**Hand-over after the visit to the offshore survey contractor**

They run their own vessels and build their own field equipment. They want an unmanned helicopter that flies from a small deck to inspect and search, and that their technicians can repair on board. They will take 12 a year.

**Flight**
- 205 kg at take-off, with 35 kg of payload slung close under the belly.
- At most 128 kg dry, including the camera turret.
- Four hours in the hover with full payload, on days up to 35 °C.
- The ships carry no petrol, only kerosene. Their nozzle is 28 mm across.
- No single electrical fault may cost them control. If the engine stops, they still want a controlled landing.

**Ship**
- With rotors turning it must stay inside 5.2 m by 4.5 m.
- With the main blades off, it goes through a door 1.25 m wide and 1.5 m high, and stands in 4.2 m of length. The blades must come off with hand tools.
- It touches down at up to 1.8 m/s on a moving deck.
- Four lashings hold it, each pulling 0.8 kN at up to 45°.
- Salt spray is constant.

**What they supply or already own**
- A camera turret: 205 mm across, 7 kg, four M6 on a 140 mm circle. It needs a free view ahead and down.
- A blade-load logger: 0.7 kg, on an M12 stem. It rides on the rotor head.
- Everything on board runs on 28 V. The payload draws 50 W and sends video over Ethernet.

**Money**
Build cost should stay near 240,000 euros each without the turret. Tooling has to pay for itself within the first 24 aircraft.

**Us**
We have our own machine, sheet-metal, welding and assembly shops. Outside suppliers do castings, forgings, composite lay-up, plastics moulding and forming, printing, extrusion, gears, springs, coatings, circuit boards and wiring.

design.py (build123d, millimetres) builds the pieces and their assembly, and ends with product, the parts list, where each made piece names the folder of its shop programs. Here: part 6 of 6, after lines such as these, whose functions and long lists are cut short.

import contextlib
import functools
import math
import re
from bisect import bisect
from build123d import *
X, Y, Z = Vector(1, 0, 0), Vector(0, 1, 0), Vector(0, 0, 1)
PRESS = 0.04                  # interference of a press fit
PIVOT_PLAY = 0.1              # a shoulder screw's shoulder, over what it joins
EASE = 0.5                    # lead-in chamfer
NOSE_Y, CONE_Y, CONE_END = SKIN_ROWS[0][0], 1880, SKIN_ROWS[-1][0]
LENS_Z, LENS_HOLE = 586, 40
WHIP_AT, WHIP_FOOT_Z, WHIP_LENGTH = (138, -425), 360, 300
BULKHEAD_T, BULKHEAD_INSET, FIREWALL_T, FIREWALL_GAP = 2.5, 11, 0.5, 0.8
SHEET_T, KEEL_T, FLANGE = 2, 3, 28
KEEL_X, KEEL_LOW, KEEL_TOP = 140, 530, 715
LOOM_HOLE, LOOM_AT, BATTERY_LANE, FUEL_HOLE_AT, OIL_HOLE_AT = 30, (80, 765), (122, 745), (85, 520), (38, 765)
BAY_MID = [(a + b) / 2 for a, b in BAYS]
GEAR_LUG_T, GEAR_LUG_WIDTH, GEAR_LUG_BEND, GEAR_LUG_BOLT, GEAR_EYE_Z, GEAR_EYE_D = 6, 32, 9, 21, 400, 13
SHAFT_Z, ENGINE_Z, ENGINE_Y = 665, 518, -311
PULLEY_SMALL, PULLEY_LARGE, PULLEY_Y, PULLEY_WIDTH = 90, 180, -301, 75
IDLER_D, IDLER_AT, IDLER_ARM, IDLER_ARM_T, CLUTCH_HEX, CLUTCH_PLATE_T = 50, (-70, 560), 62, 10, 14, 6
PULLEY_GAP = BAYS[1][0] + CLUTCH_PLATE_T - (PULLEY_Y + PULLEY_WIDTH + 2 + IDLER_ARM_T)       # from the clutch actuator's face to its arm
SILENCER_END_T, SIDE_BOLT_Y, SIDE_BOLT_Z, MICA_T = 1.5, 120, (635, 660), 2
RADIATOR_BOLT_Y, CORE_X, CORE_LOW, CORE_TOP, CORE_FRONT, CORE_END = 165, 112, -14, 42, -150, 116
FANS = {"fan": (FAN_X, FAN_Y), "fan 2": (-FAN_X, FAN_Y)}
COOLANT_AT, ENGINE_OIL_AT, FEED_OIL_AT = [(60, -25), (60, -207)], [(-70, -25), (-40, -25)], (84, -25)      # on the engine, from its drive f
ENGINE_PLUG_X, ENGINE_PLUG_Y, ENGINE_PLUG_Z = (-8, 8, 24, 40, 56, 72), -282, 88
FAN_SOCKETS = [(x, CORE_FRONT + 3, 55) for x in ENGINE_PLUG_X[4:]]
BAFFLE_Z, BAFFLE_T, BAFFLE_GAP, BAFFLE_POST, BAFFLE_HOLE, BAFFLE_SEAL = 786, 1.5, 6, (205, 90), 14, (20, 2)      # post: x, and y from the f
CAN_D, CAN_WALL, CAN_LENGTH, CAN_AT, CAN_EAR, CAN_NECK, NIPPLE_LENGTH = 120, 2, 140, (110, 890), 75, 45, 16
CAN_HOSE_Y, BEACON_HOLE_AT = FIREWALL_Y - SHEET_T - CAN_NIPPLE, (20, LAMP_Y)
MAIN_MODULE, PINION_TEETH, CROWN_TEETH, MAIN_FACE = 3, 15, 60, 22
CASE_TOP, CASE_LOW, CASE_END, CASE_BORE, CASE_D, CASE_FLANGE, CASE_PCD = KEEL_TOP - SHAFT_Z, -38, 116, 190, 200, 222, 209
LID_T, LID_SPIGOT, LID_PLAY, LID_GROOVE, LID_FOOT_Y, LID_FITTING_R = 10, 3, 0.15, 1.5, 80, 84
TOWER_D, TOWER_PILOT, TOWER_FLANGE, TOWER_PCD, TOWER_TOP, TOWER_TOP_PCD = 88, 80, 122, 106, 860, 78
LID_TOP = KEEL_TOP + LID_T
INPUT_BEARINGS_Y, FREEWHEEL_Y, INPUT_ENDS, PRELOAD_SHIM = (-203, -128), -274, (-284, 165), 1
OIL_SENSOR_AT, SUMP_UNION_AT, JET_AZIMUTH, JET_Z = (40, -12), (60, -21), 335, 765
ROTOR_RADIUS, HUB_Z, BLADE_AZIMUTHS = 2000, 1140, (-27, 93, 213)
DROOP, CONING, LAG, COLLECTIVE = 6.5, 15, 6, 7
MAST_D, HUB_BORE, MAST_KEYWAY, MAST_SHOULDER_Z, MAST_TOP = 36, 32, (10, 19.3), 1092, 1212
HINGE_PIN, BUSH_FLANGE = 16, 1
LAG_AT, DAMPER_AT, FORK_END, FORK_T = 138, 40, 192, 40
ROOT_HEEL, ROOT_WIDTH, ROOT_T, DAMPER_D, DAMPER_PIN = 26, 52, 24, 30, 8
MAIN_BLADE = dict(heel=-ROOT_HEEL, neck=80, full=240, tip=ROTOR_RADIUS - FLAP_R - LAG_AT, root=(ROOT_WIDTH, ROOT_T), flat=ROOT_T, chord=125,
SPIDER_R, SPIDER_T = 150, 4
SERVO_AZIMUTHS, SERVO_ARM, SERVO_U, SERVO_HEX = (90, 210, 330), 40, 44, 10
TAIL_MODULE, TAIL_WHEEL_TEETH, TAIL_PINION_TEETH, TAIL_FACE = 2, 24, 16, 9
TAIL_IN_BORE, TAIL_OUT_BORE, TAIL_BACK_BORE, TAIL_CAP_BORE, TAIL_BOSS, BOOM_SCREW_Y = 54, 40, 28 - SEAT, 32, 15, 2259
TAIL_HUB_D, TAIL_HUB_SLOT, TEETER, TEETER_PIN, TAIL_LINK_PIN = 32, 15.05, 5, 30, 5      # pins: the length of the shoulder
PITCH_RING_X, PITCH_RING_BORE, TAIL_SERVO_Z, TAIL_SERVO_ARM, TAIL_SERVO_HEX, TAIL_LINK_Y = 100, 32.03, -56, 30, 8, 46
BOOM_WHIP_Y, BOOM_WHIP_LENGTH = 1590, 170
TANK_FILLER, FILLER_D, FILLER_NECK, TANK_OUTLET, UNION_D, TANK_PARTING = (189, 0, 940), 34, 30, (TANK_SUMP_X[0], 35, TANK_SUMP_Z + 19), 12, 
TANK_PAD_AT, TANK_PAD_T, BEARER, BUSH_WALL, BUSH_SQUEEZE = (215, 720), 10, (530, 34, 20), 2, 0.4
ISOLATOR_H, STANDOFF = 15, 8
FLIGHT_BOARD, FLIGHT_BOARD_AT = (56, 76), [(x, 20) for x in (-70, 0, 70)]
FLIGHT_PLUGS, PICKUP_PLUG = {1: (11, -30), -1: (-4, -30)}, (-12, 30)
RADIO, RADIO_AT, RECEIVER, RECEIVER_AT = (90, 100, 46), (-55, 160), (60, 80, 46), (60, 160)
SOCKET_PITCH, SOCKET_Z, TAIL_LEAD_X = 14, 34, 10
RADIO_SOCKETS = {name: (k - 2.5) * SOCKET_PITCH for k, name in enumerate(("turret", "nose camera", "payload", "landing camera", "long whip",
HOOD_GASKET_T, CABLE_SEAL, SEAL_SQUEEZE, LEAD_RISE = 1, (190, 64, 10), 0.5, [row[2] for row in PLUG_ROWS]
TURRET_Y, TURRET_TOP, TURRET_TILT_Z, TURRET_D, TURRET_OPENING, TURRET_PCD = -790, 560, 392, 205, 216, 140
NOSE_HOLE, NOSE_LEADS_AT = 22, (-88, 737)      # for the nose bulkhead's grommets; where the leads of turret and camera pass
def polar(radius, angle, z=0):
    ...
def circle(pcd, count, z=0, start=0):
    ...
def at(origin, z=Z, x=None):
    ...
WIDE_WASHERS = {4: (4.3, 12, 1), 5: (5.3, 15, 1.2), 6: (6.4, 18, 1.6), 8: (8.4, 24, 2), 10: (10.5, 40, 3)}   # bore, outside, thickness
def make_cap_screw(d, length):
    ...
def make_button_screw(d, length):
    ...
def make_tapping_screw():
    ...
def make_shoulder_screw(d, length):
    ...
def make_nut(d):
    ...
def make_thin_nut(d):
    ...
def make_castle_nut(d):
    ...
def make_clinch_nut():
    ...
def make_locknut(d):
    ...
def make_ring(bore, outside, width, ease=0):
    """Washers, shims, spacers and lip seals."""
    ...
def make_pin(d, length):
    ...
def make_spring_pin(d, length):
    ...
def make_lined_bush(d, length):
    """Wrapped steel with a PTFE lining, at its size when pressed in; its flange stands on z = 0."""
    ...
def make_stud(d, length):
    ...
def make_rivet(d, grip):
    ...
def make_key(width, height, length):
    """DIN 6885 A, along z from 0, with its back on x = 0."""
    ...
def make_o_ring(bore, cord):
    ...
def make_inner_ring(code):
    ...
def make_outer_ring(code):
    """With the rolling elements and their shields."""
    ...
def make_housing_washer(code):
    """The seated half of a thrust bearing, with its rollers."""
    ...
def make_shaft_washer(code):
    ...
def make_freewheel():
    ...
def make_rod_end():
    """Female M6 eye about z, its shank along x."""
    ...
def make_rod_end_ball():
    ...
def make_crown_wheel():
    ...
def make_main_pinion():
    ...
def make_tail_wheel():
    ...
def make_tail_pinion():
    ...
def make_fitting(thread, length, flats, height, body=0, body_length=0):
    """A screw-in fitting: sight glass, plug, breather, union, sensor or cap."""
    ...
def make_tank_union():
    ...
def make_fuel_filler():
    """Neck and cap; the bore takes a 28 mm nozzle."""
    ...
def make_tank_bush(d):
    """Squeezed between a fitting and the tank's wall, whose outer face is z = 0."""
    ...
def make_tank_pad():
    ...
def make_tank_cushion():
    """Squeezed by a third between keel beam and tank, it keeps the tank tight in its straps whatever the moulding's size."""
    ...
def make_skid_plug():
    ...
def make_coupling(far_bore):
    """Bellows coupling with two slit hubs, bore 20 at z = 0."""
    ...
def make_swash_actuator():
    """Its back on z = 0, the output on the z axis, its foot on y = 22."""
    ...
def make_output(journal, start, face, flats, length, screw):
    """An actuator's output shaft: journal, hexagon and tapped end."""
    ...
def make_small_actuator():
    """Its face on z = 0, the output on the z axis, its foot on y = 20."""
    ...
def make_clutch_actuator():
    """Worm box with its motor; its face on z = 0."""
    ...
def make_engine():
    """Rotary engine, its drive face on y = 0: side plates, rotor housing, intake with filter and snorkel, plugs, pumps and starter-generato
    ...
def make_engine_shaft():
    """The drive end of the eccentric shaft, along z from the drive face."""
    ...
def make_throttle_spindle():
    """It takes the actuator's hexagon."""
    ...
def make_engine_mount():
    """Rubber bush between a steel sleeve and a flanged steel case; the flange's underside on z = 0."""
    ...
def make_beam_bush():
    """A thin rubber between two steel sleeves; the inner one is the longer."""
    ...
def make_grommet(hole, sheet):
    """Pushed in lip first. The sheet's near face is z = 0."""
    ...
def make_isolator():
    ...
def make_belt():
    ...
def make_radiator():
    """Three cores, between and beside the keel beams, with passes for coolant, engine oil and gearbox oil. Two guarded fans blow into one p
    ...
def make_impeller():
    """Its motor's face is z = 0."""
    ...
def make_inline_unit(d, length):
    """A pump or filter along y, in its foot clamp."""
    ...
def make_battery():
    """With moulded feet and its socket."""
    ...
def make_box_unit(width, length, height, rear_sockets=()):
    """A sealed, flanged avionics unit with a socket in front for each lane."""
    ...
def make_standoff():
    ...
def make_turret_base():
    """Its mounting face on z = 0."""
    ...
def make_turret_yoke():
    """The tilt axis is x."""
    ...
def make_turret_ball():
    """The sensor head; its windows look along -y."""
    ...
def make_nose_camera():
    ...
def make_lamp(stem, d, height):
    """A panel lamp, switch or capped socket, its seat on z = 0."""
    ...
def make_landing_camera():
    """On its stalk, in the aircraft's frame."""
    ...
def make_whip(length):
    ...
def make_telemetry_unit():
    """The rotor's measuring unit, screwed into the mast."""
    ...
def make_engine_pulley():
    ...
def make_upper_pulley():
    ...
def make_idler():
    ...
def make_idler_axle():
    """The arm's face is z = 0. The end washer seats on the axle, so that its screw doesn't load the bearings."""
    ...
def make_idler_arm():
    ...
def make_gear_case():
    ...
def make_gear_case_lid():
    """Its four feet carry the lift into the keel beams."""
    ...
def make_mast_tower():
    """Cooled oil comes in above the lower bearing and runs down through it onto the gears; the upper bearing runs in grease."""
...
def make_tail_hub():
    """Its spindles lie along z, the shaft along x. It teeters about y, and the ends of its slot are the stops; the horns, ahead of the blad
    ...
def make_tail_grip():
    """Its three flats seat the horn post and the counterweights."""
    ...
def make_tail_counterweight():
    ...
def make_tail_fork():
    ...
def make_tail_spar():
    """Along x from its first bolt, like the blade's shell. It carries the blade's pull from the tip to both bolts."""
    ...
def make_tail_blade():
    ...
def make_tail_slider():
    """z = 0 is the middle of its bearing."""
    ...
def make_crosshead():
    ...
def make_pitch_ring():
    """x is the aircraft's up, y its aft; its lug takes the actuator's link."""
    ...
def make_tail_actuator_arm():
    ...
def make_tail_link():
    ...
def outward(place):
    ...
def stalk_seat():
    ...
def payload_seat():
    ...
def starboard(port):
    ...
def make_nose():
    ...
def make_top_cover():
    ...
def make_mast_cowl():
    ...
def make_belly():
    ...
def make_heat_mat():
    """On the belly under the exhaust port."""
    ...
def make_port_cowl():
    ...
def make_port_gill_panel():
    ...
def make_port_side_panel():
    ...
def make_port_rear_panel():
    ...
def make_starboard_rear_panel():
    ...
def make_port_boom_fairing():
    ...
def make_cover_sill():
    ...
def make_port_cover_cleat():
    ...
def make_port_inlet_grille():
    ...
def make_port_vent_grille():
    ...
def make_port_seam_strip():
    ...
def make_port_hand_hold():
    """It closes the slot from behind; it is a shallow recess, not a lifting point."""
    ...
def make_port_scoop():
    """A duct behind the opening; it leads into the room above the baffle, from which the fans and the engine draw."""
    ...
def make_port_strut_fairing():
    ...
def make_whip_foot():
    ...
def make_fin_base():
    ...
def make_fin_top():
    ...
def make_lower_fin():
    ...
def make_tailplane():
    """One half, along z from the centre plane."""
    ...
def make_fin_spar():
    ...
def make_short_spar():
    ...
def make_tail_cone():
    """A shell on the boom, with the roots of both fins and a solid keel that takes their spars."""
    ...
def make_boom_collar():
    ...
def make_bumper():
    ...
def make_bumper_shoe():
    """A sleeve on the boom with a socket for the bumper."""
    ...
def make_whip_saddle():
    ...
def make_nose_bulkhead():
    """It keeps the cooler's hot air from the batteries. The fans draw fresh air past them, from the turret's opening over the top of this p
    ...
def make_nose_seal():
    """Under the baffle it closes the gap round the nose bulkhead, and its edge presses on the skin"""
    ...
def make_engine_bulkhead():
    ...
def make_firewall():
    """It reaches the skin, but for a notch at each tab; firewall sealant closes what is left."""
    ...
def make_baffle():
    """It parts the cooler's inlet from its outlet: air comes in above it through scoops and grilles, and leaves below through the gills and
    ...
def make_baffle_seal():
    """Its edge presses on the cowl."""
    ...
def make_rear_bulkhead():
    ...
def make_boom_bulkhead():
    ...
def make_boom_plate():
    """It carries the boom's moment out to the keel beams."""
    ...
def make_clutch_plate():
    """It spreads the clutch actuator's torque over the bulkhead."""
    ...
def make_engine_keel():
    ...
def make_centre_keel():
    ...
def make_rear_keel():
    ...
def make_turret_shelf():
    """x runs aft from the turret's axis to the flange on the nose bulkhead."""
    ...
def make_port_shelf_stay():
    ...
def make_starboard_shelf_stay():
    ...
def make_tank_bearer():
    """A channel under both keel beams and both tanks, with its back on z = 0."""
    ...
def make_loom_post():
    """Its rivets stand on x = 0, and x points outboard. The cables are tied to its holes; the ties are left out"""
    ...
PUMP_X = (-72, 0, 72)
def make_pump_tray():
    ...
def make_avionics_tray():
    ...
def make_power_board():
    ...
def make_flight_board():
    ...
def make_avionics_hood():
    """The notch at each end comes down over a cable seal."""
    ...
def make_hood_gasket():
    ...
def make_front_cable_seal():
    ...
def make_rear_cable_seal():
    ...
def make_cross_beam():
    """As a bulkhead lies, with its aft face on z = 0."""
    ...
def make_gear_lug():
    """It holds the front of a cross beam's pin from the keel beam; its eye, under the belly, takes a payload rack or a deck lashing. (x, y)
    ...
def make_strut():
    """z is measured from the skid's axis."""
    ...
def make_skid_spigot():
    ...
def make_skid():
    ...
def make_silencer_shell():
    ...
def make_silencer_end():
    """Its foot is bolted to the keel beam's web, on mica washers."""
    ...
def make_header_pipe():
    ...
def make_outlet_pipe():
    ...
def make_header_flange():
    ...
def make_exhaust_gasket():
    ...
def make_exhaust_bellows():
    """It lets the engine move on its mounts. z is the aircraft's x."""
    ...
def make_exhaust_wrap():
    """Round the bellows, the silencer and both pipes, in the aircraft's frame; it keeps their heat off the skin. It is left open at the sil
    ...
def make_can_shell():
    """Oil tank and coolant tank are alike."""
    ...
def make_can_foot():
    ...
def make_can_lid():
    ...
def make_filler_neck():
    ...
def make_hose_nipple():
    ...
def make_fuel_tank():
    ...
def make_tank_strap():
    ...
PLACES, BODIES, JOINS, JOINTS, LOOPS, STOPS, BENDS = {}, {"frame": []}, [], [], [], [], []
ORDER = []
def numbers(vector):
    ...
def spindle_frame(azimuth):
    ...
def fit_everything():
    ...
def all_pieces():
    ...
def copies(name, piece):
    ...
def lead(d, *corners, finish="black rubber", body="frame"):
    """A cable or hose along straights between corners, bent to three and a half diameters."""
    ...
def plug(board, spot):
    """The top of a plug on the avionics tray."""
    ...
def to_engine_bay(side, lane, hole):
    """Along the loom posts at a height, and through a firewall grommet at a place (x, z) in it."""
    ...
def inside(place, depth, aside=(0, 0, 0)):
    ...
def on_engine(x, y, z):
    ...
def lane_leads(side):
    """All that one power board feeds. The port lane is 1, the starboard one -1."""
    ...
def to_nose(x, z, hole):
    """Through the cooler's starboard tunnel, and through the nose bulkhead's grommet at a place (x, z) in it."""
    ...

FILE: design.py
def signal_leads():
    """Video over Ethernet, the antennas' PTFE coaxial leads, and the gearbox's sensors."""
    z, y = KEEL_TOP + ISOLATOR_H + SHEET_T + SOCKET_Z, BAY_MID[2] + RADIO_AT[1] + RADIO[1] / 2 + 10
    radio = lambda name, to_z: [(RADIO_AT[0] + RADIO_SOCKETS[name], v, w) for v, w in ((y, z), (y + 25, z), (y + 25, to_z))]
    over_hood = lambda name, lane, hole: [*radio(name, 818), (RADIO_AT[0] + RADIO_SOCKETS[name], 330, 818), *to_engine_bay(-1, lane, hole)]
    leads = [
        lead(4, *over_hood("turret", 758, (-4, -7)), *to_nose(119, 739, (3, -5)), (-6, TURRET_Y, 660), (-6, TURRET_Y, TURRET_TOP + 14)),
        lead(4, *over_hood("nose camera", 815, (-1, 9)), *to_nose(139, 751, (-3, -5)), (-6, -1000, LENS_Z + 20), (-6, -1030, LENS_Z), (-6, NOSE_Y + 60, LENS_Z)),
        lead(4, *radio("payload", 515), (-62, 280, 515), inside(payload_seat(), 60, (-5, 0, 0)), inside(payload_seat(), 7.9, (-5, 0, 0))),
        lead(4, *radio("landing camera", 512), (150, 560, 512), inside(stalk_seat(), 40), inside(stalk_seat(), 7.9)),
        lead(3, *radio("long whip", 505), (78, 400, 498), (90, 250, 498), (90, -150, 500), (90, -175, 515), (90, -275, 515), (120, -310, 430), (WHIP_AT[0], -380, 424), (*WHIP_AT, 424), (*WHIP_AT, WHIP_FOOT_Z + 8)),
        lead(3, *radio("short whip", z)[:2], (-40, 930, 772), (-80, 1010, 690), (-42, 1080, SHAFT_Z - 30), (-42, 1535, SHAFT_Z - 30), (0, 1560, SHAFT_Z - 48), (0, BOOM_WHIP_Y - 8, SHAFT_Z - 48))]
    oil = Vector(20 - CASE_LOW, OIL_SENSOR_AT[0], SHAFT_Z + OIL_SENSOR_AT[1])
    starboard_pickup, port_pickup = ([p, p + Z * 12, (side * 120, p.Y, p.Z + 12), (side * 120, 250, p.Z + 12)] for side, p in zip((-1, 1), circle(2 * LID_FITTING_R, 3, LID_TOP + 17, SERVO_AZIMUTHS[0] + 25)[1:]))
    for start, middle, rise in zip((starboard_pickup, [oil, oil + X * 25, (85, 190, oil.Z)], port_pickup), FLIGHT_BOARD_AT, LEAD_RISE):
        end = plug(middle, PICKUP_PLUG)
        leads.append(lead(3, *start, (0, 330, end.Z + rise), (0, 600, end.Z + rise), end + Z * rise, end))
    return leads


def hoses():
    """Each is clipped over its nipple; the clips are left out"""
    hose = functools.partial(lead, finish="#33363b rubber")
    # Fuel: sumps, pumps, filter, engine. A balance hose under the oil pump joins the sumps, so that either pump empties both tanks
    union, nozzle, filter_z, middle = TANK_OUTLET[0] - BUSH_WALL - 22, KEEL_LOW + 21, KEEL_LOW + 23, BAY_MID[1]
    front_union, rear_union = (middle + s * TANK_OUTLET[1] for s in (-1, 1))
    balance = [(union, front_union, TANK_OUTLET[2]), (125, front_union, TANK_OUTLET[2]), (85, front_union, 476)]
    leads = [hose(8, *balance, *((-x, y, z) for x, y, z in balance[::-1])),
             hose(8, (0, middle + 58, filter_z), (0, middle + 105, filter_z), (55, middle + 105, 495), (60, -120, 495), (81, -178, 523), (81, -245, 523), on_engine(75, 30, 0), on_engine(75, 10, 0))]
    for side in (1, -1):
        x = side * PUMP_X[-1]
        leads += [hose(8, (side * union, rear_union, TANK_OUTLET[2]), (side * 106, rear_union, TANK_OUTLET[2]), (side * 106, 200, TANK_OUTLET[2]), (x, 200, nozzle), (x, middle + 73, nozzle)),
                  hose(8, (x, middle - 73, nozzle), (x, middle - 105, nozzle), (0, middle - 105, filter_z), (0, middle - 58, filter_z))]
    # Coolant and engine oil: to their cores and back; the starboard can tops up the coolant, and the port one holds the oil that the engine burns
    leads += [hose(d, on_engine(x, y, port), (x, ENGINE_Y + y, KEEL_TOP + CORE_LOW - 14)) for d, port, spots in ((22, 120, COOLANT_AT), (12, 110, ENGINE_OIL_AT)) for x, y in spots]
    can = lambda side, z=CAN_AT[1] - CAN_D / 2 - NIPPLE_LENGTH: (side * CAN_AT[0], CAN_HOSE_Y, z)
    leads += [hose(8, can(-1), can(-1, BAFFLE_Z - 6), (4 - CAN_AT[0], CAN_HOSE_Y, KEEL_TOP + CORE_TOP + 8)),
              hose(6, can(1), can(1, 774), (100, -294, 754), (100, -294, 680), on_engine(98, FEED_OIL_AT[1], 162), on_engine(*FEED_OIL_AT, 130), on_engine(*FEED_OIL_AT, 110))]
    # Gearbox oil: sump, pump, its core, and the jet in the mast tower
    pump_z, core_y, (x, z) = KEEL_LOW - SHEET_T - 21, BAY_MID[0] + CORE_END + 12, OIL_HOLE_AT
    sump, jet = Vector(CASE_LOW - 20, SUMP_UNION_AT[0], SHAFT_Z + SUMP_UNION_AT[1]), lambda r: polar(TOWER_D / 2 + r, JET_AZIMUTH, JET_Z)
    return leads + [hose(8, sump, sump - X * 32, (-92, 130, sump.Z), (-45, 195, 600), (-45, 195, 540), (0, 185, pump_z), (0, middle + 73, pump_z)),
                    hose(8, (0, middle - 73, pump_z), (0, -45, pump_z), (45, -95, 570), (55, -150, 700), (x - 6, -160, z), (x - 6, core_y, z)),
                    hose(8, (x + 6, core_y, z), (x + 6, -175, z), jet(65), jet(20))]


def blade_lead(k, azimuth):
    """From the telemetry unit along a spider arm, and in a loop to the strain gauges at the blade's root."""
    out, top = polar(1, azimuth), MAST_TOP + SPIDER_T + 2.6
    root = spindle_frame(azimuth) * Location((0, 0, 0), (0, 0, COLLECTIVE)) * at((0, 0, LAG_AT), -X, Z)
    gauge = (root * Location((MAIN_BLADE["neck"] - 19, 0, MAIN_BLADE["flat"] / 2))).position
    stations = [("rotor", out * 28 + Z * top, out), ("rotor", out * SPIDER_R + Z * top, out), (f"lag {k}", gauge, -outward(root))]
    return {"d": 5, "finish": "black rubber", "through": [[body, numbers(p), numbers(way)] for body, p, way in stations]}


def cables():
    """The leads are tied to the loom posts and to the boom; the ties are left out"""
    sockets = [Vector(p) + (0, BAY_MID[0], KEEL_TOP) for p in FAN_SOCKETS]
    fan_leads = [lead(5, on_engine(p.X, ENGINE_PLUG_Y, ENGINE_PLUG_Z), (p.X, ENGINE_Y + ENGINE_PLUG_Y, p.Z), p) for p in sockets]
    return [*lane_leads(1), *lane_leads(-1), *fan_leads, *signal_leads(), *(blade_lead(k, azimuth) for k, azimuth in enumerate(BLADE_AZIMUTHS, 1)), *hoses()]


if __name__ == "__main__":
    fit_everything()
    assembly = Compound(children=[
        *copies("Engine bulkhead", make_engine_bulkhead()),  # Engine bulkhead
        *copies("Clinch nut M4", make_clinch_nut()),  # Clinch nut M4
        *copies("Tank pad", make_tank_pad()),  # Tank pad
        *copies("Firewall", make_firewall()),  # Firewall
        *copies("Rivet 4x3", make_rivet(4, BULKHEAD_T + FIREWALL_T)),  # Rivet 4x3
        *copies("Grommet", make_grommet(LOOM_HOLE, BULKHEAD_T + FIREWALL_T)),  # Grommet
        *copies("Centre keel", make_centre_keel()),  # Centre keel
        *copies("Engine keel", make_engine_keel()),  # Engine keel
        *copies("Cap screw M6x20", make_cap_screw(6, 20)),  # Cap screw M6x20
        *copies("Stop nut M6", make_nut(6)),  # Stop nut M6
        *copies("Tank cushion", make_tank_cushion()),  # Tank cushion
        *copies("Fuel tank", make_fuel_tank()),  # Fuel tank
        *copies("Tank strap", make_tank_strap()),  # Tank strap
        *copies("Filler bush", make_tank_bush(FILLER_D)),  # Filler bush
        *copies("Filler cap", make_fuel_filler()),  # Filler cap
        *copies("Union bush", make_tank_bush(UNION_D)),  # Union bush
        *copies("Tank union", make_tank_union()),  # Tank union
        *copies("Cap screw M6x12", make_cap_screw(6, 12)),  # Cap screw M6x12
        *copies("Tank bearer", make_tank_bearer()),  # Tank bearer
        *copies("Cap screw M6x16", make_cap_screw(6, 16)),  # Cap screw M6x16
        *copies("Rear bulkhead", make_rear_bulkhead()),  # Rear bulkhead
        *copies("Rear keel", make_rear_keel()),  # Rear keel
        *copies("Boom bulkhead", make_boom_bulkhead()),  # Boom bulkhead
        *copies("Boom plate", make_boom_plate()),  # Boom plate
        *copies("Cross beam", make_cross_beam()),  # Cross beam
        *copies("Beam bush", make_beam_bush()),  # Beam bush
        *copies("Skid", make_skid()),  # Skid
        *copies("Skid spigot", make_skid_spigot()),  # Skid spigot
        *copies("Skid plug", make_skid_plug()),  # Skid plug
        *copies("Strut", make_strut()),  # Strut
        *copies("Button screw M5x45", make_button_screw(5, 45)),  # Button screw M5x45
        *copies("Stop nut M5", make_nut(5)),  # Stop nut M5
        *copies("Spring pin 6x45", make_spring_pin(6, 45)),  # Spring pin 6x45
        *copies("Clutch plate", make_clutch_plate()),  # Clutch plate
        *copies("Gear lug", make_gear_lug()),  # Gear lug
        *copies("Cap screw M10x70", make_cap_screw(10, 70)),  # Cap screw M10x70
        *copies("Stop nut M10", make_nut(10)),  # Stop nut M10
        *copies("Cap screw M10x75", make_cap_screw(10, 75)),  # Cap screw M10x75
        *copies("Pump tray", make_pump_tray()),  # Pump tray
        *copies("Oil pump", make_inline_unit(38, 110)),  # Oil pump
        *copies("Fuel pump", make_inline_unit(38, 110)),  # Fuel pump
        *copies("Cap screw M5x12", make_cap_screw(5, 12)),  # Cap screw M5x12
        *copies("Fuel filter", make_inline_unit(42, 80)),  # Fuel filter
        *copies("Cap screw M5x16", make_cap_screw(5, 16)),  # Cap screw M5x16
        *copies("Gear case", make_gear_case()),  # Gear case
        *copies("Quill shim", make_quill_shim()),  # Quill shim
        *copies("Input shaft", make_input_shaft()),  # Input shaft
        *copies("Key 6x6x22", make_key(6, 6, 22)),  # Key 6x6x22
        *copies("Main pinion", make_main_pinion()),  # Main pinion
        *copies("Bearing 32005 inner", make_inner_ring("32005")),  # Bearing 32005 inner
        *copies("Bearing 32005 outer", make_outer_ring("32005")),  # Bearing 32005 outer
        *copies("Bearing spacer", make_bearing_spacer()),  # Bearing spacer
        *copies("Shim 25x35x1", make_ring(25.1, 35, PRELOAD_SHIM)),  # Shim 25x35x1
        *copies("Input quill", make_input_quill()),  # Input quill
        *copies("O-ring 53x2", make_o_ring(53, 2)),  # O-ring 53x2
        *copies("Seal sleeve", make_seal_sleeve()),  # Seal sleeve
        *copies("Lip seal 32x47x7", make_ring(32, 47, 7, EASE)),  # Lip seal 32x47x7
        *copies("Rear cover", make_rear_cover()),  # Rear cover
        *copies("Bearing 6004 inner", make_inner_ring("6004")),  # Bearing 6004 inner
        *copies("Bearing 6004 outer", make_outer_ring("6004")),  # Bearing 6004 outer
        *copies("Lip seal 20x35x7", make_ring(20, 35, 7, EASE)),  # Lip seal 20x35x7
        *copies("Oil sensor", make_fitting(16, 7, 22, 8, 14, 12)),  # Oil sensor
        *copies("Oil union", make_fitting(10, 7, 14, 6, 8, 14)),  # Oil union
        *copies("Magnetic plug", make_fitting(12, 8, 17, 6)),  # Magnetic plug
        *copies("Gear case lid", make_gear_case_lid()),  # Gear case lid
        *copies("O-ring 190x2", make_o_ring(190, 2)),  # O-ring 190x2
        *copies("Mast tower", make_mast_tower()),  # Mast tower
        *copies("O-ring 77x2", make_o_ring(77, 2)),  # O-ring 77x2
        *copies("Bearing 32008 inner", make_inner_ring("32008")),  # Bearing 32008 inner
        *copies("Bearing 32008 outer", make_outer_ring("32008")),  # Bearing 32008 outer
        *copies("Mast", make_mast()),  # Mast
        *copies("Locknut KM8", make_locknut(40)),  # Locknut KM8
        *copies("Crown shim", make_crown_shim()),  # Crown shim
        *copies("Crown wheel", make_crown_wheel()),  # Crown wheel
        *copies("Cap screw M8x20", make_cap_screw(8, 20)),  # Cap screw M8x20
        *copies("Breather", make_fitting(10, 9, 14, 6, 12, 10)),  # Breather
        *copies("Speed pickup", make_fitting(10, 24, 14, 5, 10, 12)),  # Speed pickup
        *copies("Cap screw M8x25", make_cap_screw(8, 25)),  # Cap screw M8x25
        *copies("Stop nut M8", make_nut(8)),  # Stop nut M8
        *copies("Key 8x5x25", make_key(8, 5, 25)),  # Key 8x5x25
        *copies("Upper pulley", make_upper_pulley()),  # Upper pulley
        *copies("Freewheel", make_freewheel()),  # Freewheel
        *copies("Key 6x4x28", make_key(6, 4, 28)),  # Key 6x4x28
        *copies("Locknut KM5", make_locknut(25)),  # Locknut KM5
        *copies("Clutch actuator", make_clutch_actuator()),  # Clutch actuator
        *copies("Clutch actuator output", make_output(20, -29.9, PULLEY_GAP, CLUTCH_HEX, IDLER_ARM_T, 6)),  # Clutch actuator output
        *copies("Idler arm", make_idler_arm()),  # Idler arm
        *copies("Wide washer M6", make_ring(*WIDE_WASHERS[6])),  # Wide washer M6
        *copies("Idler axle", make_idler_axle()),  # Idler axle
        *copies("Idler", make_idler()),  # Idler
        *copies("Bearing 6001-C4 inner", make_inner_ring("6001")),  # Bearing 6001-C4 inner
        *copies("Bearing 6001-C4 outer", make_outer_ring("6001")),  # Bearing 6001-C4 outer
        *copies("Bearing 6001 inner", make_inner_ring("6001")),  # Bearing 6001 inner
        *copies("Bearing 6001 outer", make_outer_ring("6001")),  # Bearing 6001 outer
        *copies("Engine", make_engine()),  # Engine
        *copies("Engine shaft", make_engine_shaft()),  # Engine shaft
        *copies("Throttle spindle", make_throttle_spindle()),  # Throttle spindle
        *copies("Key 8x7x40", make_key(8, 7, 40)),  # Key 8x7x40
        *copies("Engine pulley", make_engine_pulley()),  # Engine pulley
        *copies("Wide washer M10", make_ring(*WIDE_WASHERS[10])),  # Wide washer M10
        *copies("Cap screw M10x25", make_cap_screw(10, 25)),  # Cap screw M10x25
        *copies("Small actuator", make_small_actuator()),  # Small actuator
        *copies("Small actuator output", make_output(12, -15.9, 2, TAIL_SERVO_HEX, 8, 4)),  # Small actuator output
        *copies("Cap screw M4x12", make_cap_screw(4, 12)),  # Cap screw M4x12
        *copies("Engine mount", make_engine_mount()),  # Engine mount
        *copies("Wide washer M8", make_ring(*WIDE_WASHERS[8])),  # Wide washer M8
        *copies("Cap screw M8x60", make_cap_screw(8, 60)),  # Cap screw M8x60
        *copies("Belt", make_belt()),  # Belt
        *copies("Nose bulkhead", make_nose_bulkhead()),  # Nose bulkhead
        *copies("Nose seal", make_nose_seal()),  # Nose seal
        *copies("Nose grommet", make_grommet(NOSE_HOLE, BULKHEAD_T)),  # Nose grommet
        *copies("Turret shelf", make_turret_shelf()),  # Turret shelf
        *copies("Port shelf stay", make_port_shelf_stay()),  # Port shelf stay
        *copies("Starboard shelf stay", make_starboard_shelf_stay()),  # Starboard shelf stay
        *copies("Battery", make_battery()),  # Battery
        *copies("Exhaust gasket", make_exhaust_gasket()),  # Exhaust gasket
        *copies("Mica washer", make_ring(6.4, 14, MICA_T)),  # Mica washer
        *copies("Silencer shell", make_silencer_shell()),  # Silencer shell
        *copies("Silencer end", make_silencer_end()),  # Silencer end
        *copies("Outlet pipe", make_outlet_pipe()),  # Outlet pipe
        *copies("Header pipe", make_header_pipe()),  # Header pipe
        *copies("Exhaust bellows", make_exhaust_bellows()),  # Exhaust bellows
        *copies("Header flange", make_header_flange()),  # Header flange
        *copies("Cap screw M8x16", make_cap_screw(8, 16)),  # Cap screw M8x16
        *copies("Exhaust wrap", make_exhaust_wrap()),  # Exhaust wrap
        *copies("Radiator", make_radiator()),  # Radiator
        *copies("Fan impeller", make_impeller()),  # Fan impeller
        *copies("Baffle", make_baffle()),  # Baffle
        *copies("Baffle seal", make_baffle_seal()),  # Baffle seal
        *copies("Small grommet", make_grommet(BAFFLE_HOLE, BAFFLE_T)),  # Small grommet
        *copies("Can foot", make_can_foot()),  # Can foot
        *copies("Can shell", make_can_shell()),  # Can shell
        *copies("Can lid", make_can_lid()),  # Can lid
        *copies("Filler neck", make_filler_neck()),  # Filler neck
        *copies("Hose nipple", make_hose_nipple()),  # Hose nipple
        *copies("Screw cap", make_fitting(16, 10, 27, 8)),  # Screw cap
        *copies("Hanger", make_hanger()),  # Hanger
        *copies("Bearing 61905 inner", make_inner_ring("61905")),  # Bearing 61905 inner
        *copies("Bearing 61905 outer", make_outer_ring("61905")),  # Bearing 61905 outer
        *copies("Shaft sleeve", make_shaft_sleeve()),  # Shaft sleeve
        *copies("Coupling", make_coupling(20)),  # Coupling
        *copies("Boom ring", make_boom_ring()),  # Boom ring
        *copies("Boom", make_boom()),  # Boom
        *copies("Bumper shoe", make_bumper_shoe()),  # Bumper shoe
        *copies("Whip saddle", make_whip_saddle()),  # Whip saddle
        *copies("Boom collar", make_boom_collar()),  # Boom collar
        *copies("Tail cone", make_tail_cone()),  # Tail cone
        *copies("Cap screw M6x25", make_cap_screw(6, 25)),  # Cap screw M6x25
        *copies("Tail gear case", make_tail_gear_case()),  # Tail gear case
        *copies("Tail output quill", make_tail_output_quill()),  # Tail output quill
        *copies("O-ring 37x2", make_o_ring(37, 2)),  # O-ring 37x2
        *copies("Lip seal 15x26x7", make_ring(15, 26, 7, EASE)),  # Lip seal 15x26x7
        *copies("Bearing 6002 inner", make_inner_ring("6002")),  # Bearing 6002 inner
        *copies("Bearing 6002 outer", make_outer_ring("6002")),  # Bearing 6002 outer
        *copies("Tail rotor shaft", make_tail_rotor_shaft()),  # Tail rotor shaft
        *copies("Tail pinion", make_tail_pinion()),  # Tail pinion
        *copies("Dowel 4x20", make_pin(4, 20)),  # Dowel 4x20
        *copies("Wide washer M5", make_ring(*WIDE_WASHERS[5])),  # Wide washer M5
        *copies("Cap screw M5x10", make_cap_screw(5, 10)),  # Cap screw M5x10
        *copies("End cap 32x7", make_pin(TAIL_CAP_BORE + PRESS, 7)),  # End cap 32x7
        *copies("Tail input quill", make_tail_input_quill()),  # Tail input quill
        *copies("O-ring 51x2", make_o_ring(51, 2)),  # O-ring 51x2
        *copies("Tail input shaft", make_tail_input_shaft()),  # Tail input shaft
        *copies("Tail wheel", make_tail_wheel()),  # Tail wheel
        *copies("Cap screw M4x35", make_cap_screw(4, 35)),  # Cap screw M4x35
        *copies("Sight glass", make_fitting(16, 7, 22, 8, 14, 1)),  # Sight glass
        *copies("Tail slider", make_tail_slider()),  # Tail slider
        *copies("Bearing 6804 inner", make_inner_ring("6804")),  # Bearing 6804 inner
        *copies("Bearing 6804 outer", make_outer_ring("6804")),  # Bearing 6804 outer
        *copies("Pitch ring", make_pitch_ring()),  # Pitch ring
        *copies("Crosshead", make_crosshead()),  # Crosshead
        *copies("Dowel 4x8", make_pin(4, 8)),  # Dowel 4x8
        *copies("Tail hub", make_tail_hub()),  # Tail hub
        *copies("Lined bush 6x7", make_lined_bush(6, 7)),  # Lined bush 6x7
        *copies("Shoulder screw 6x30", make_shoulder_screw(6, TEETER_PIN + PIVOT_PLAY)),  # Shoulder screw 6x30
        *copies("Bearing 6900 inner", make_inner_ring("6900")),  # Bearing 6900 inner
        *copies("Bearing 6900 outer", make_outer_ring("6900")),  # Bearing 6900 outer
        *copies("Tail grip", make_tail_grip()),  # Tail grip
        *copies("Tail counterweight", make_tail_counterweight()),  # Tail counterweight
        *copies("Thrust bearing AXK1024 seat", make_housing_washer("AXK1024")),  # Thrust bearing AXK1024 seat
        *copies("Thrust bearing AXK1024 washer", make_shaft_washer("AXK1024")),  # Thrust bearing AXK1024 washer
        *copies("Shim 10x16x1", make_ring(10.1, 16, 1)),  # Shim 10x16x1
        *copies("Bearing 6000 inner", make_inner_ring("6000")),  # Bearing 6000 inner
        *copies("Bearing 6000 outer", make_outer_ring("6000")),  # Bearing 6000 outer
        *copies("Castle nut M10", make_castle_nut(10)),  # Castle nut M10
        *copies("Spring pin 2.5x16", make_spring_pin(2.5, 16)),  # Spring pin 2.5x16
        *copies("Dowel 3x12", make_pin(3, 12)),  # Dowel 3x12
        *copies("Tail fork", make_tail_fork()),  # Tail fork
        *copies("Tail spar", make_tail_spar()),  # Tail spar
        *copies("Tail blade", make_tail_blade()),  # Tail blade
        *copies("Button screw M6x25", make_button_screw(6, 25)),  # Button screw M6x25
        *copies("Spacer 6x10x6", make_ring(6.1, 10, 6)),  # Spacer 6x10x6
        *copies("Stud M6x27", make_stud(6, 27)),  # Stud M6x27

        *copies("Thin nut M6", make_thin_nut(6)),  # Thin nut M6
        *copies("Rod end", make_rod_end()),  # Rod end
        *copies("Rod end ball", make_rod_end_ball()),  # Rod end ball
        *copies("Cap screw M6x30", make_cap_screw(6, 30)),  # Cap screw M6x30
        *copies("Tail actuator arm", make_tail_actuator_arm()),  # Tail actuator arm
        *copies("Wide washer M4", make_ring(*WIDE_WASHERS[4])),  # Wide washer M4
        *copies("Cap screw M4x10", make_cap_screw(4, 10)),  # Cap screw M4x10
        *copies("Tail link", make_tail_link()),  # Tail link
        *copies("Shoulder screw 6x5", make_shoulder_screw(6, TAIL_LINK_PIN + PIVOT_PLAY)),  # Shoulder screw 6x5
        *copies("Tail coupling", make_coupling(15)),  # Tail coupling
        *copies("Tail shaft", make_tail_shaft()),  # Tail shaft
        *copies("O-ring 71x3", make_o_ring(71, 3)),  # O-ring 71x3
        *copies("Button screw M5x12", make_button_screw(5, 12)),  # Button screw M5x12
        *copies("Fin spar", make_fin_spar()),  # Fin spar
        *copies("Fin base", make_fin_base()),  # Fin base
        *copies("Fin top", make_fin_top()),  # Fin top
        *copies("Short spar", make_short_spar()),  # Short spar
        *copies("Tailplane", make_tailplane()),  # Tailplane
        *copies("Lower fin", make_lower_fin()),  # Lower fin
        *copies("Bumper", make_bumper()),  # Bumper
        *copies("Short whip", make_whip(BOOM_WHIP_LENGTH)),  # Short whip
        *copies("Loom post", make_loom_post()),  # Loom post
        *copies("Rivet 4x5", make_rivet(4, SHEET_T + KEEL_T)),  # Rivet 4x5
        *copies("Isolator", make_isolator()),  # Isolator
        *copies("Avionics tray", make_avionics_tray()),  # Avionics tray
        *copies("Standoff", make_standoff()),  # Standoff
        *copies("Power board", make_power_board()),  # Power board
        *copies("Flight board", make_flight_board()),  # Flight board
        *copies("Cap screw M3x8", make_cap_screw(3, 8)),  # Cap screw M3x8
        *copies("Radio", make_box_unit(*RADIO, RADIO_SOCKETS.values())),  # Radio
        *copies("Satellite receiver", make_box_unit(*RECEIVER)),  # Satellite receiver
        *copies("Stop nut M4", make_nut(4)),  # Stop nut M4
        *copies("Hood gasket", make_hood_gasket()),  # Hood gasket
        *copies("Front cable seal", make_front_cable_seal()),  # Front cable seal
        *copies("Rear cable seal", make_rear_cable_seal()),  # Rear cable seal
        *copies("Avionics hood", make_avionics_hood()),  # Avionics hood
        *copies("Cap screw M4x16", make_cap_screw(4, 16)),  # Cap screw M4x16
        *copies("Cap screw M6x10", make_cap_screw(6, 10)),  # Cap screw M6x10
        *copies("Actuator deck", make_actuator_deck()),  # Actuator deck
        *copies("Lip seal 36x50x7", make_ring(36, 50, 7, EASE)),  # Lip seal 36x50x7
        *copies("Swash actuator", make_swash_actuator()),  # Swash actuator
        *copies("Swash actuator output", make_output(16, 10.1, 34, SERVO_HEX, 10, 5)),  # Swash actuator output
        *copies("Actuator arm", make_actuator_arm()),  # Actuator arm
        *copies("Swash guide", make_swash_guide()),  # Swash guide
        *copies("Cap screw M5x25", make_cap_screw(5, 25)),  # Cap screw M5x25
        *copies("Stay bracket", make_stay_bracket()),  # Stay bracket
        *copies("Fixed ring", make_fixed_ring()),  # Fixed ring
        *copies("Swash ball", make_swash_ball()),  # Swash ball
        *copies("Turning ring", make_turning_ring()),  # Turning ring
        *copies("Bearing 61816 inner", make_inner_ring("61816")),  # Bearing 61816 inner
        *copies("Bearing 61816 outer", make_outer_ring("61816")),  # Bearing 61816 outer
        *copies("Bearing retainer", make_bearing_retainer()),  # Bearing retainer
        *copies("Ball retainer", make_ball_retainer()),  # Ball retainer
        *copies("Cap screw M4x20", make_cap_screw(4, 20)),  # Cap screw M4x20
        *copies("Scissor arm", make_scissor_arm()),  # Scissor arm
        *copies("Shoulder screw 6x25", make_shoulder_screw(6, 25 + PIVOT_PLAY)),  # Shoulder screw 6x25
        *copies("Scissor link", make_scissor_link()),  # Scissor link
        *copies("Control rod", make_control_rod()),  # Control rod
        *copies("Key 10x8x56", make_key(10, 8, 56)),  # Key 10x8x56
        *copies("Swash driver", make_swash_driver()),  # Swash driver
        *copies("Hub", make_hub()),  # Hub
        *copies("Castle nut M30", make_castle_nut(30)),  # Castle nut M30
        *copies("Spindle", make_spindle()),  # Spindle
        *copies("Lined bush 16x17", make_lined_bush(HINGE_PIN, 17)),  # Lined bush 16x17
        *copies("Shoulder screw 16x55", make_shoulder_screw(16, 55 + PIVOT_PLAY)),  # Shoulder screw 16x55
        *copies("Stop nut M12", make_nut(12)),  # Stop nut M12
        *copies("Grip", make_grip()),  # Grip
        *copies("Bearing 61904 inner", make_inner_ring("61904")),  # Bearing 61904 inner
        *copies("Bearing 61904 outer", make_outer_ring("61904")),  # Bearing 61904 outer
        *copies("Pitch horn", make_pitch_horn()),  # Pitch horn
        *copies("Button screw M4x20", make_button_screw(4, 20)),  # Button screw M4x20
        *copies("Thrust bearing 81204 seat", make_housing_washer("81204")),  # Thrust bearing 81204 seat
        *copies("Thrust bearing 81204 washer", make_shaft_washer("81204")),  # Thrust bearing 81204 washer
        *copies("Shim 20x28x1", make_ring(20.1, 28, 1)),  # Shim 20x28x1
        *copies("Washer 17x30x3", make_ring(17, 30, 3)),  # Washer 17x30x3
        *copies("Castle nut M16", make_castle_nut(16)),  # Castle nut M16
        *copies("Spring pin 4x24", make_spring_pin(4, 24)),  # Spring pin 4x24
        *copies("Dowel 5x16", make_pin(5, 16)),  # Dowel 5x16
        *copies("Blade fork", make_blade_fork()),  # Blade fork
        *copies("Spider", make_spider()),  # Spider
        *copies("Telemetry unit", make_telemetry_unit()),  # Telemetry unit
        *copies("Mast cowl", make_mast_cowl()),  # Mast cowl
        *copies("Button screw M4x8", make_button_screw(4, 8)),  # Button screw M4x8
        *copies("Belly", make_belly()),  # Belly
        *copies("Whip foot", make_whip_foot()),  # Whip foot
        *copies("Long whip", make_whip(WHIP_LENGTH)),  # Long whip
        *copies("Payload socket", make_lamp(21.8, 32, 12)),  # Payload socket
        *copies("Heat mat", make_heat_mat()),  # Heat mat
        *copies("Nose", make_nose()),  # Nose
        *copies("Cover sill", make_cover_sill()),  # Cover sill
        *copies("Port cover cleat", make_port_cover_cleat()),  # Port cover cleat
        *copies("Starboard cover cleat", starboard(make_port_cover_cleat())),  # Starboard cover cleat
        *copies("Nose camera", make_nose_camera()),  # Nose camera
        *copies("Turret base", make_turret_base()),  # Turret base
        *copies("Turret yoke", make_turret_yoke()),  # Turret yoke
        *copies("Turret ball", make_turret_ball()),  # Turret ball
        *copies("Top cover", make_top_cover()),  # Top cover
        *copies("Beacon", make_lamp(11.8, 18, 24)),  # Beacon
        *copies("Tapping screw", make_tapping_screw()),  # Tapping screw
        *copies("Port side panel", make_port_side_panel()),  # Port side panel
        *copies("Port hand hold", make_port_hand_hold()),  # Port hand hold
        *copies("Position light", make_lamp(11.8, 40, 26)),  # Position light
        *copies("Port gill panel", make_port_gill_panel()),  # Port gill panel
        *copies("Port seam strip", make_port_seam_strip()),  # Port seam strip
        *copies("Port strut fairing", make_port_strut_fairing()),  # Port strut fairing
        *copies("Port cowl", make_port_cowl()),  # Port cowl
        *copies("Port scoop", make_port_scoop()),  # Port scoop
        *copies("Port inlet grille", make_port_inlet_grille()),  # Port inlet grille
        *copies("Port rear panel", make_port_rear_panel()),  # Port rear panel
        *copies("Port vent grille", make_port_vent_grille()),  # Port vent grille
        *copies("Landing camera", make_landing_camera()),  # Landing camera
        *copies("Port boom fairing", make_port_boom_fairing()),  # Port boom fairing
        *copies("Starboard side panel", starboard(make_port_side_panel())),  # Starboard side panel
        *copies("Starboard hand hold", starboard(make_port_hand_hold())),  # Starboard hand hold
        *copies("Starboard gill panel", starboard(make_port_gill_panel())),  # Starboard gill panel
        *copies("Starboard seam strip", starboard(make_port_seam_strip())),  # Starboard seam strip
        *copies("Starboard strut fairing", starboard(make_port_strut_fairing())),  # Starboard strut fairing
        *copies("Starboard cowl", starboard(make_port_cowl())),  # Starboard cowl
        *copies("Starboard scoop", starboard(make_port_scoop())),  # Starboard scoop
        *copies("Starboard inlet grille", starboard(make_port_inlet_grille())),  # Starboard inlet grille
        *copies("Starboard rear panel", make_starboard_rear_panel()),  # Starboard rear panel
        *copies("Starboard vent grille", starboard(make_port_vent_grille())),  # Starboard vent grille
        *copies("Master switch", make_lamp(21.8, 30, 10)),  # Master switch
        *copies("Ground socket", make_lamp(21.8, 32, 12)),  # Ground socket
        *copies("Stop switch", make_lamp(21.8, 30, 14)),  # Stop switch
        *copies("Starboard boom fairing", starboard(make_port_boom_fairing())),  # Starboard boom fairing
        *copies("Blade root", make_blade_root()),  # Blade root
        *copies("Lined bush 16x12", make_lined_bush(HINGE_PIN, 12)),  # Lined bush 16x12
        *copies("Lag damper", make_ring(DAMPER_PIN - 0.03, DAMPER_D - 0.1, ROOT_T)),  # Lag damper
        *copies("Blade cuff", make_blade_cuff()),  # Blade cuff
        *copies("Blade spar", make_blade_spar()),  # Blade spar
        *copies("Dowel 6x16", make_pin(6, 16)),  # Dowel 6x16
        *copies("Nose weight", make_nose_weight()),  # Nose weight
        *copies("Blade core", make_blade_core()),  # Blade core
        *copies("Blade skin", make_blade_skin()),  # Blade skin
        *copies("Blade tip", make_blade_tip()),  # Blade tip
        *copies("Shoulder screw 16x40", make_shoulder_screw(16, 40 + PIVOT_PLAY)),  # Shoulder screw 16x40
        *copies("Shoulder screw 8x40", make_shoulder_screw(8, 40 + PIVOT_PLAY)),  # Shoulder screw 8x40
    ])

    BELT_RATIO, MAIN_RATIO, TAIL_RATIO = PULLEY_LARGE / PULLEY_SMALL, CROWN_TEETH / PINION_TEETH, TAIL_WHEEL_TEETH / TAIL_PINION_TEETH
    ENGINE_RPM, ENGINE_TORQUE = 6400, 60
    ROTOR_SPEED = ENGINE_RPM * 6 / BELT_RATIO / MAIN_RATIO
    swash = lambda *angles: {f"actuator {k}": angle for k, angle in enumerate(angles, 1)}
    coning = lambda angle: {f"flap {k}": angle for k in (1, 2, 3)}
    product = {
        "name": "Unmanned shipborne helicopter",
        "yearly": 12,
        "balances": True,
        "pieces": all_pieces(),
        "bodies": BODIES,
        "joins": JOINS,
        "joints": JOINTS,
        "loops": LOOPS,
        "stops": STOPS,
        "bends": BENDS,
        "tolerances": {"together": [["Blade root", "Blade spar"]]},
        "couples": [
            {"follows": "input", "drive": "rotor", "ratio": MAIN_RATIO, "between": ["Main pinion-1", "Crown wheel-1"]},
            {"follows": "engine", "drive": "input", "between": ["Engine pulley-1", "Upper pulley-1"], "belt": "Belt-1"},
            {"follows": "tail rotor", "drive": "input", "ratio": -TAIL_RATIO, "between": ["Tail pinion-1", "Tail wheel-1"]}],
        "drives": [
            # The rotor's peak is all that the engine gives through belt and gears; the tail takes an eighth of it
            {"joint": "rotor", "by": ["Engine-1", "Engine shaft-1"], "rated": 400, "peak": 0.94 * ENGINE_TORQUE * BELT_RATIO * MAIN_RATIO, "speed": ROTOR_SPEED},
            *({"joint": f"actuator {k}", "by": [f"Swash actuator-{k}", f"Swash actuator output-{k}"], "rated": 25, "peak": 40, "speed": 150} for k in (1, 2, 3)),
            {"joint": "throttle", "by": ["Small actuator-1", "Small actuator output-1"], "rated": 6, "peak": 10, "speed": 150},
            {"joint": "tail actuator", "by": ["Small actuator-2", "Small actuator output-2"], "rated": 6, "peak": 10, "speed": 150},
            # The clutch is run in until its current shows 450 N in the belt's slack side, about 22 N m, and follows the belt as it stretches
            {"joint": "clutch", "by": ["Clutch actuator-1", "Clutch actuator output-1"], "rated": 30, "peak": 45, "speed": 5, "brake": True},
            *({"joint": fan, "by": ["Radiator-1", f"Fan impeller-{k}"], "rated": 0.5, "peak": 0.8, "speed": 42000} for k, fan in enumerate(FANS, 1)),
            {"joint": "turret pan", "by": ["Turret base-1", "Turret yoke-1"], "rated": 3, "peak": 6, "speed": 60},
            {"joint": "turret tilt", "by": ["Turret yoke-1", "Turret ball-1"], "rated": 3, "peak": 6, "speed": 60}],
        # The turret carries only its own sensors; the aircraft's 35 kg of payload hang from the eyes of the four gear lugs
        "tools": [{"on": "Turret ball-1", "at": [0, TURRET_Y - 90, TURRET_TILT_Z], "payload_kg": 0},
                  *({"on": f"Gear lug-{k}", "at": numbers(lug.position + Z * GEAR_EYE_Z), "payload_kg": 35 / 4} for k, lug in enumerate(PLACES["Gear lug"], 1))],
        "carries": [{"on": ["Tank bearer-1", "Tank bearer-2"], "newtons": 490}, {"on": [f"Gear lug-{k}" for k in (1, 2, 3, 4)], "newtons": 343}],      # 50 kg of fuel; the payload
        # Supply: two separate 28 V lanes, port and starboard, each with its own power board, CAN bus, output of the starter-generator (25 A fuse) and 25.6 V 8 Ah battery
        #   (25 A fuse, through one pole of the master switch). The ground socket feeds and charges both through diodes. Either lane alone flies the aircraft, at 16 A.
        # Each lane feeds, through a fuse each and no relay: one motor of swash actuators 1 to 3 (2.1 A each) and of the tail and throttle actuators (0.7 A each), the three
        #   flight boards (0.1 A each), radio (1.4 A), receiver (0.2 A) and a position light (0.1 A). Each actuator has its drivers and encoders inside, and no brake;
        #   its four-core leads carry supply, return and the lane's CAN pair.
        # The stop switch pulls in a relay on each board, which cuts that lane's fuel pump (1.4 A) and injection controller (1 A). A broken stop lead leaves the engine running,
        #   and the blades stay under control while the rotor runs down.
        # Services 1 to 3 are beacon (0.2 A), gearbox oil pump (1.4 A) and payload socket (2.1 A) to port; nose camera (0.1 A), clutch actuator (0.9 A) and turret (2.1 A) to starboard.
        #   Each of the two fans (15 A) has a fused socket of its own on the starter-generator, one on each of its two outputs (35 A each).
        # Turret, cameras and payload send their video over Ethernet to the radio, which feeds both whips; none of them is on a CAN bus.
        # The flight boards take both lanes through diodes, and make 5 V and 3.3 V; the rotor's speed pickups go to boards 1 and 3, the oil sensor to board 2.
        # The telemetry unit turns with the rotor on its own cell, and has a lead to each blade.
        "cables": cables(),
        "order": ORDER,
        "show": [
            {"move": {"rotor": 150, "throttle": 30, **dict.fromkeys(FANS, 360), **swash(0, 0, 0), **coning(0), "tail actuator": 0}, "seconds": 1.2},
            {"move": {"rotor": 480, "throttle": 70, **dict.fromkeys(FANS, 1080), **swash(18, 18, 18), **coning(10), "tail actuator": -8, "turret tilt": -30}, "seconds": 1.6, "steady": True},
            {"move": {"rotor": 810, **dict.fromkeys(FANS, 1800), **swash(20, 2, 2), "tail actuator": 12, "turret pan": 70, "turret tilt": -70}, "seconds": 1.6, "steady": True},
            {"move": {"rotor": 1140, **dict.fromkeys(FANS, 2520), **swash(6, 18, -2), "tail actuator": -4, "turret pan": -50, "turret tilt": -20}, "seconds": 1.6, "steady": True}],
        "spec": {"grams": 128000, "volts": 28, "loads": [
            {"on": "Hub-1", "newtons": 2010, "way": [0, 0, 1]},      # lift at 205 kg
            {"joint": "rotor", "newton_metres": 400}]}}
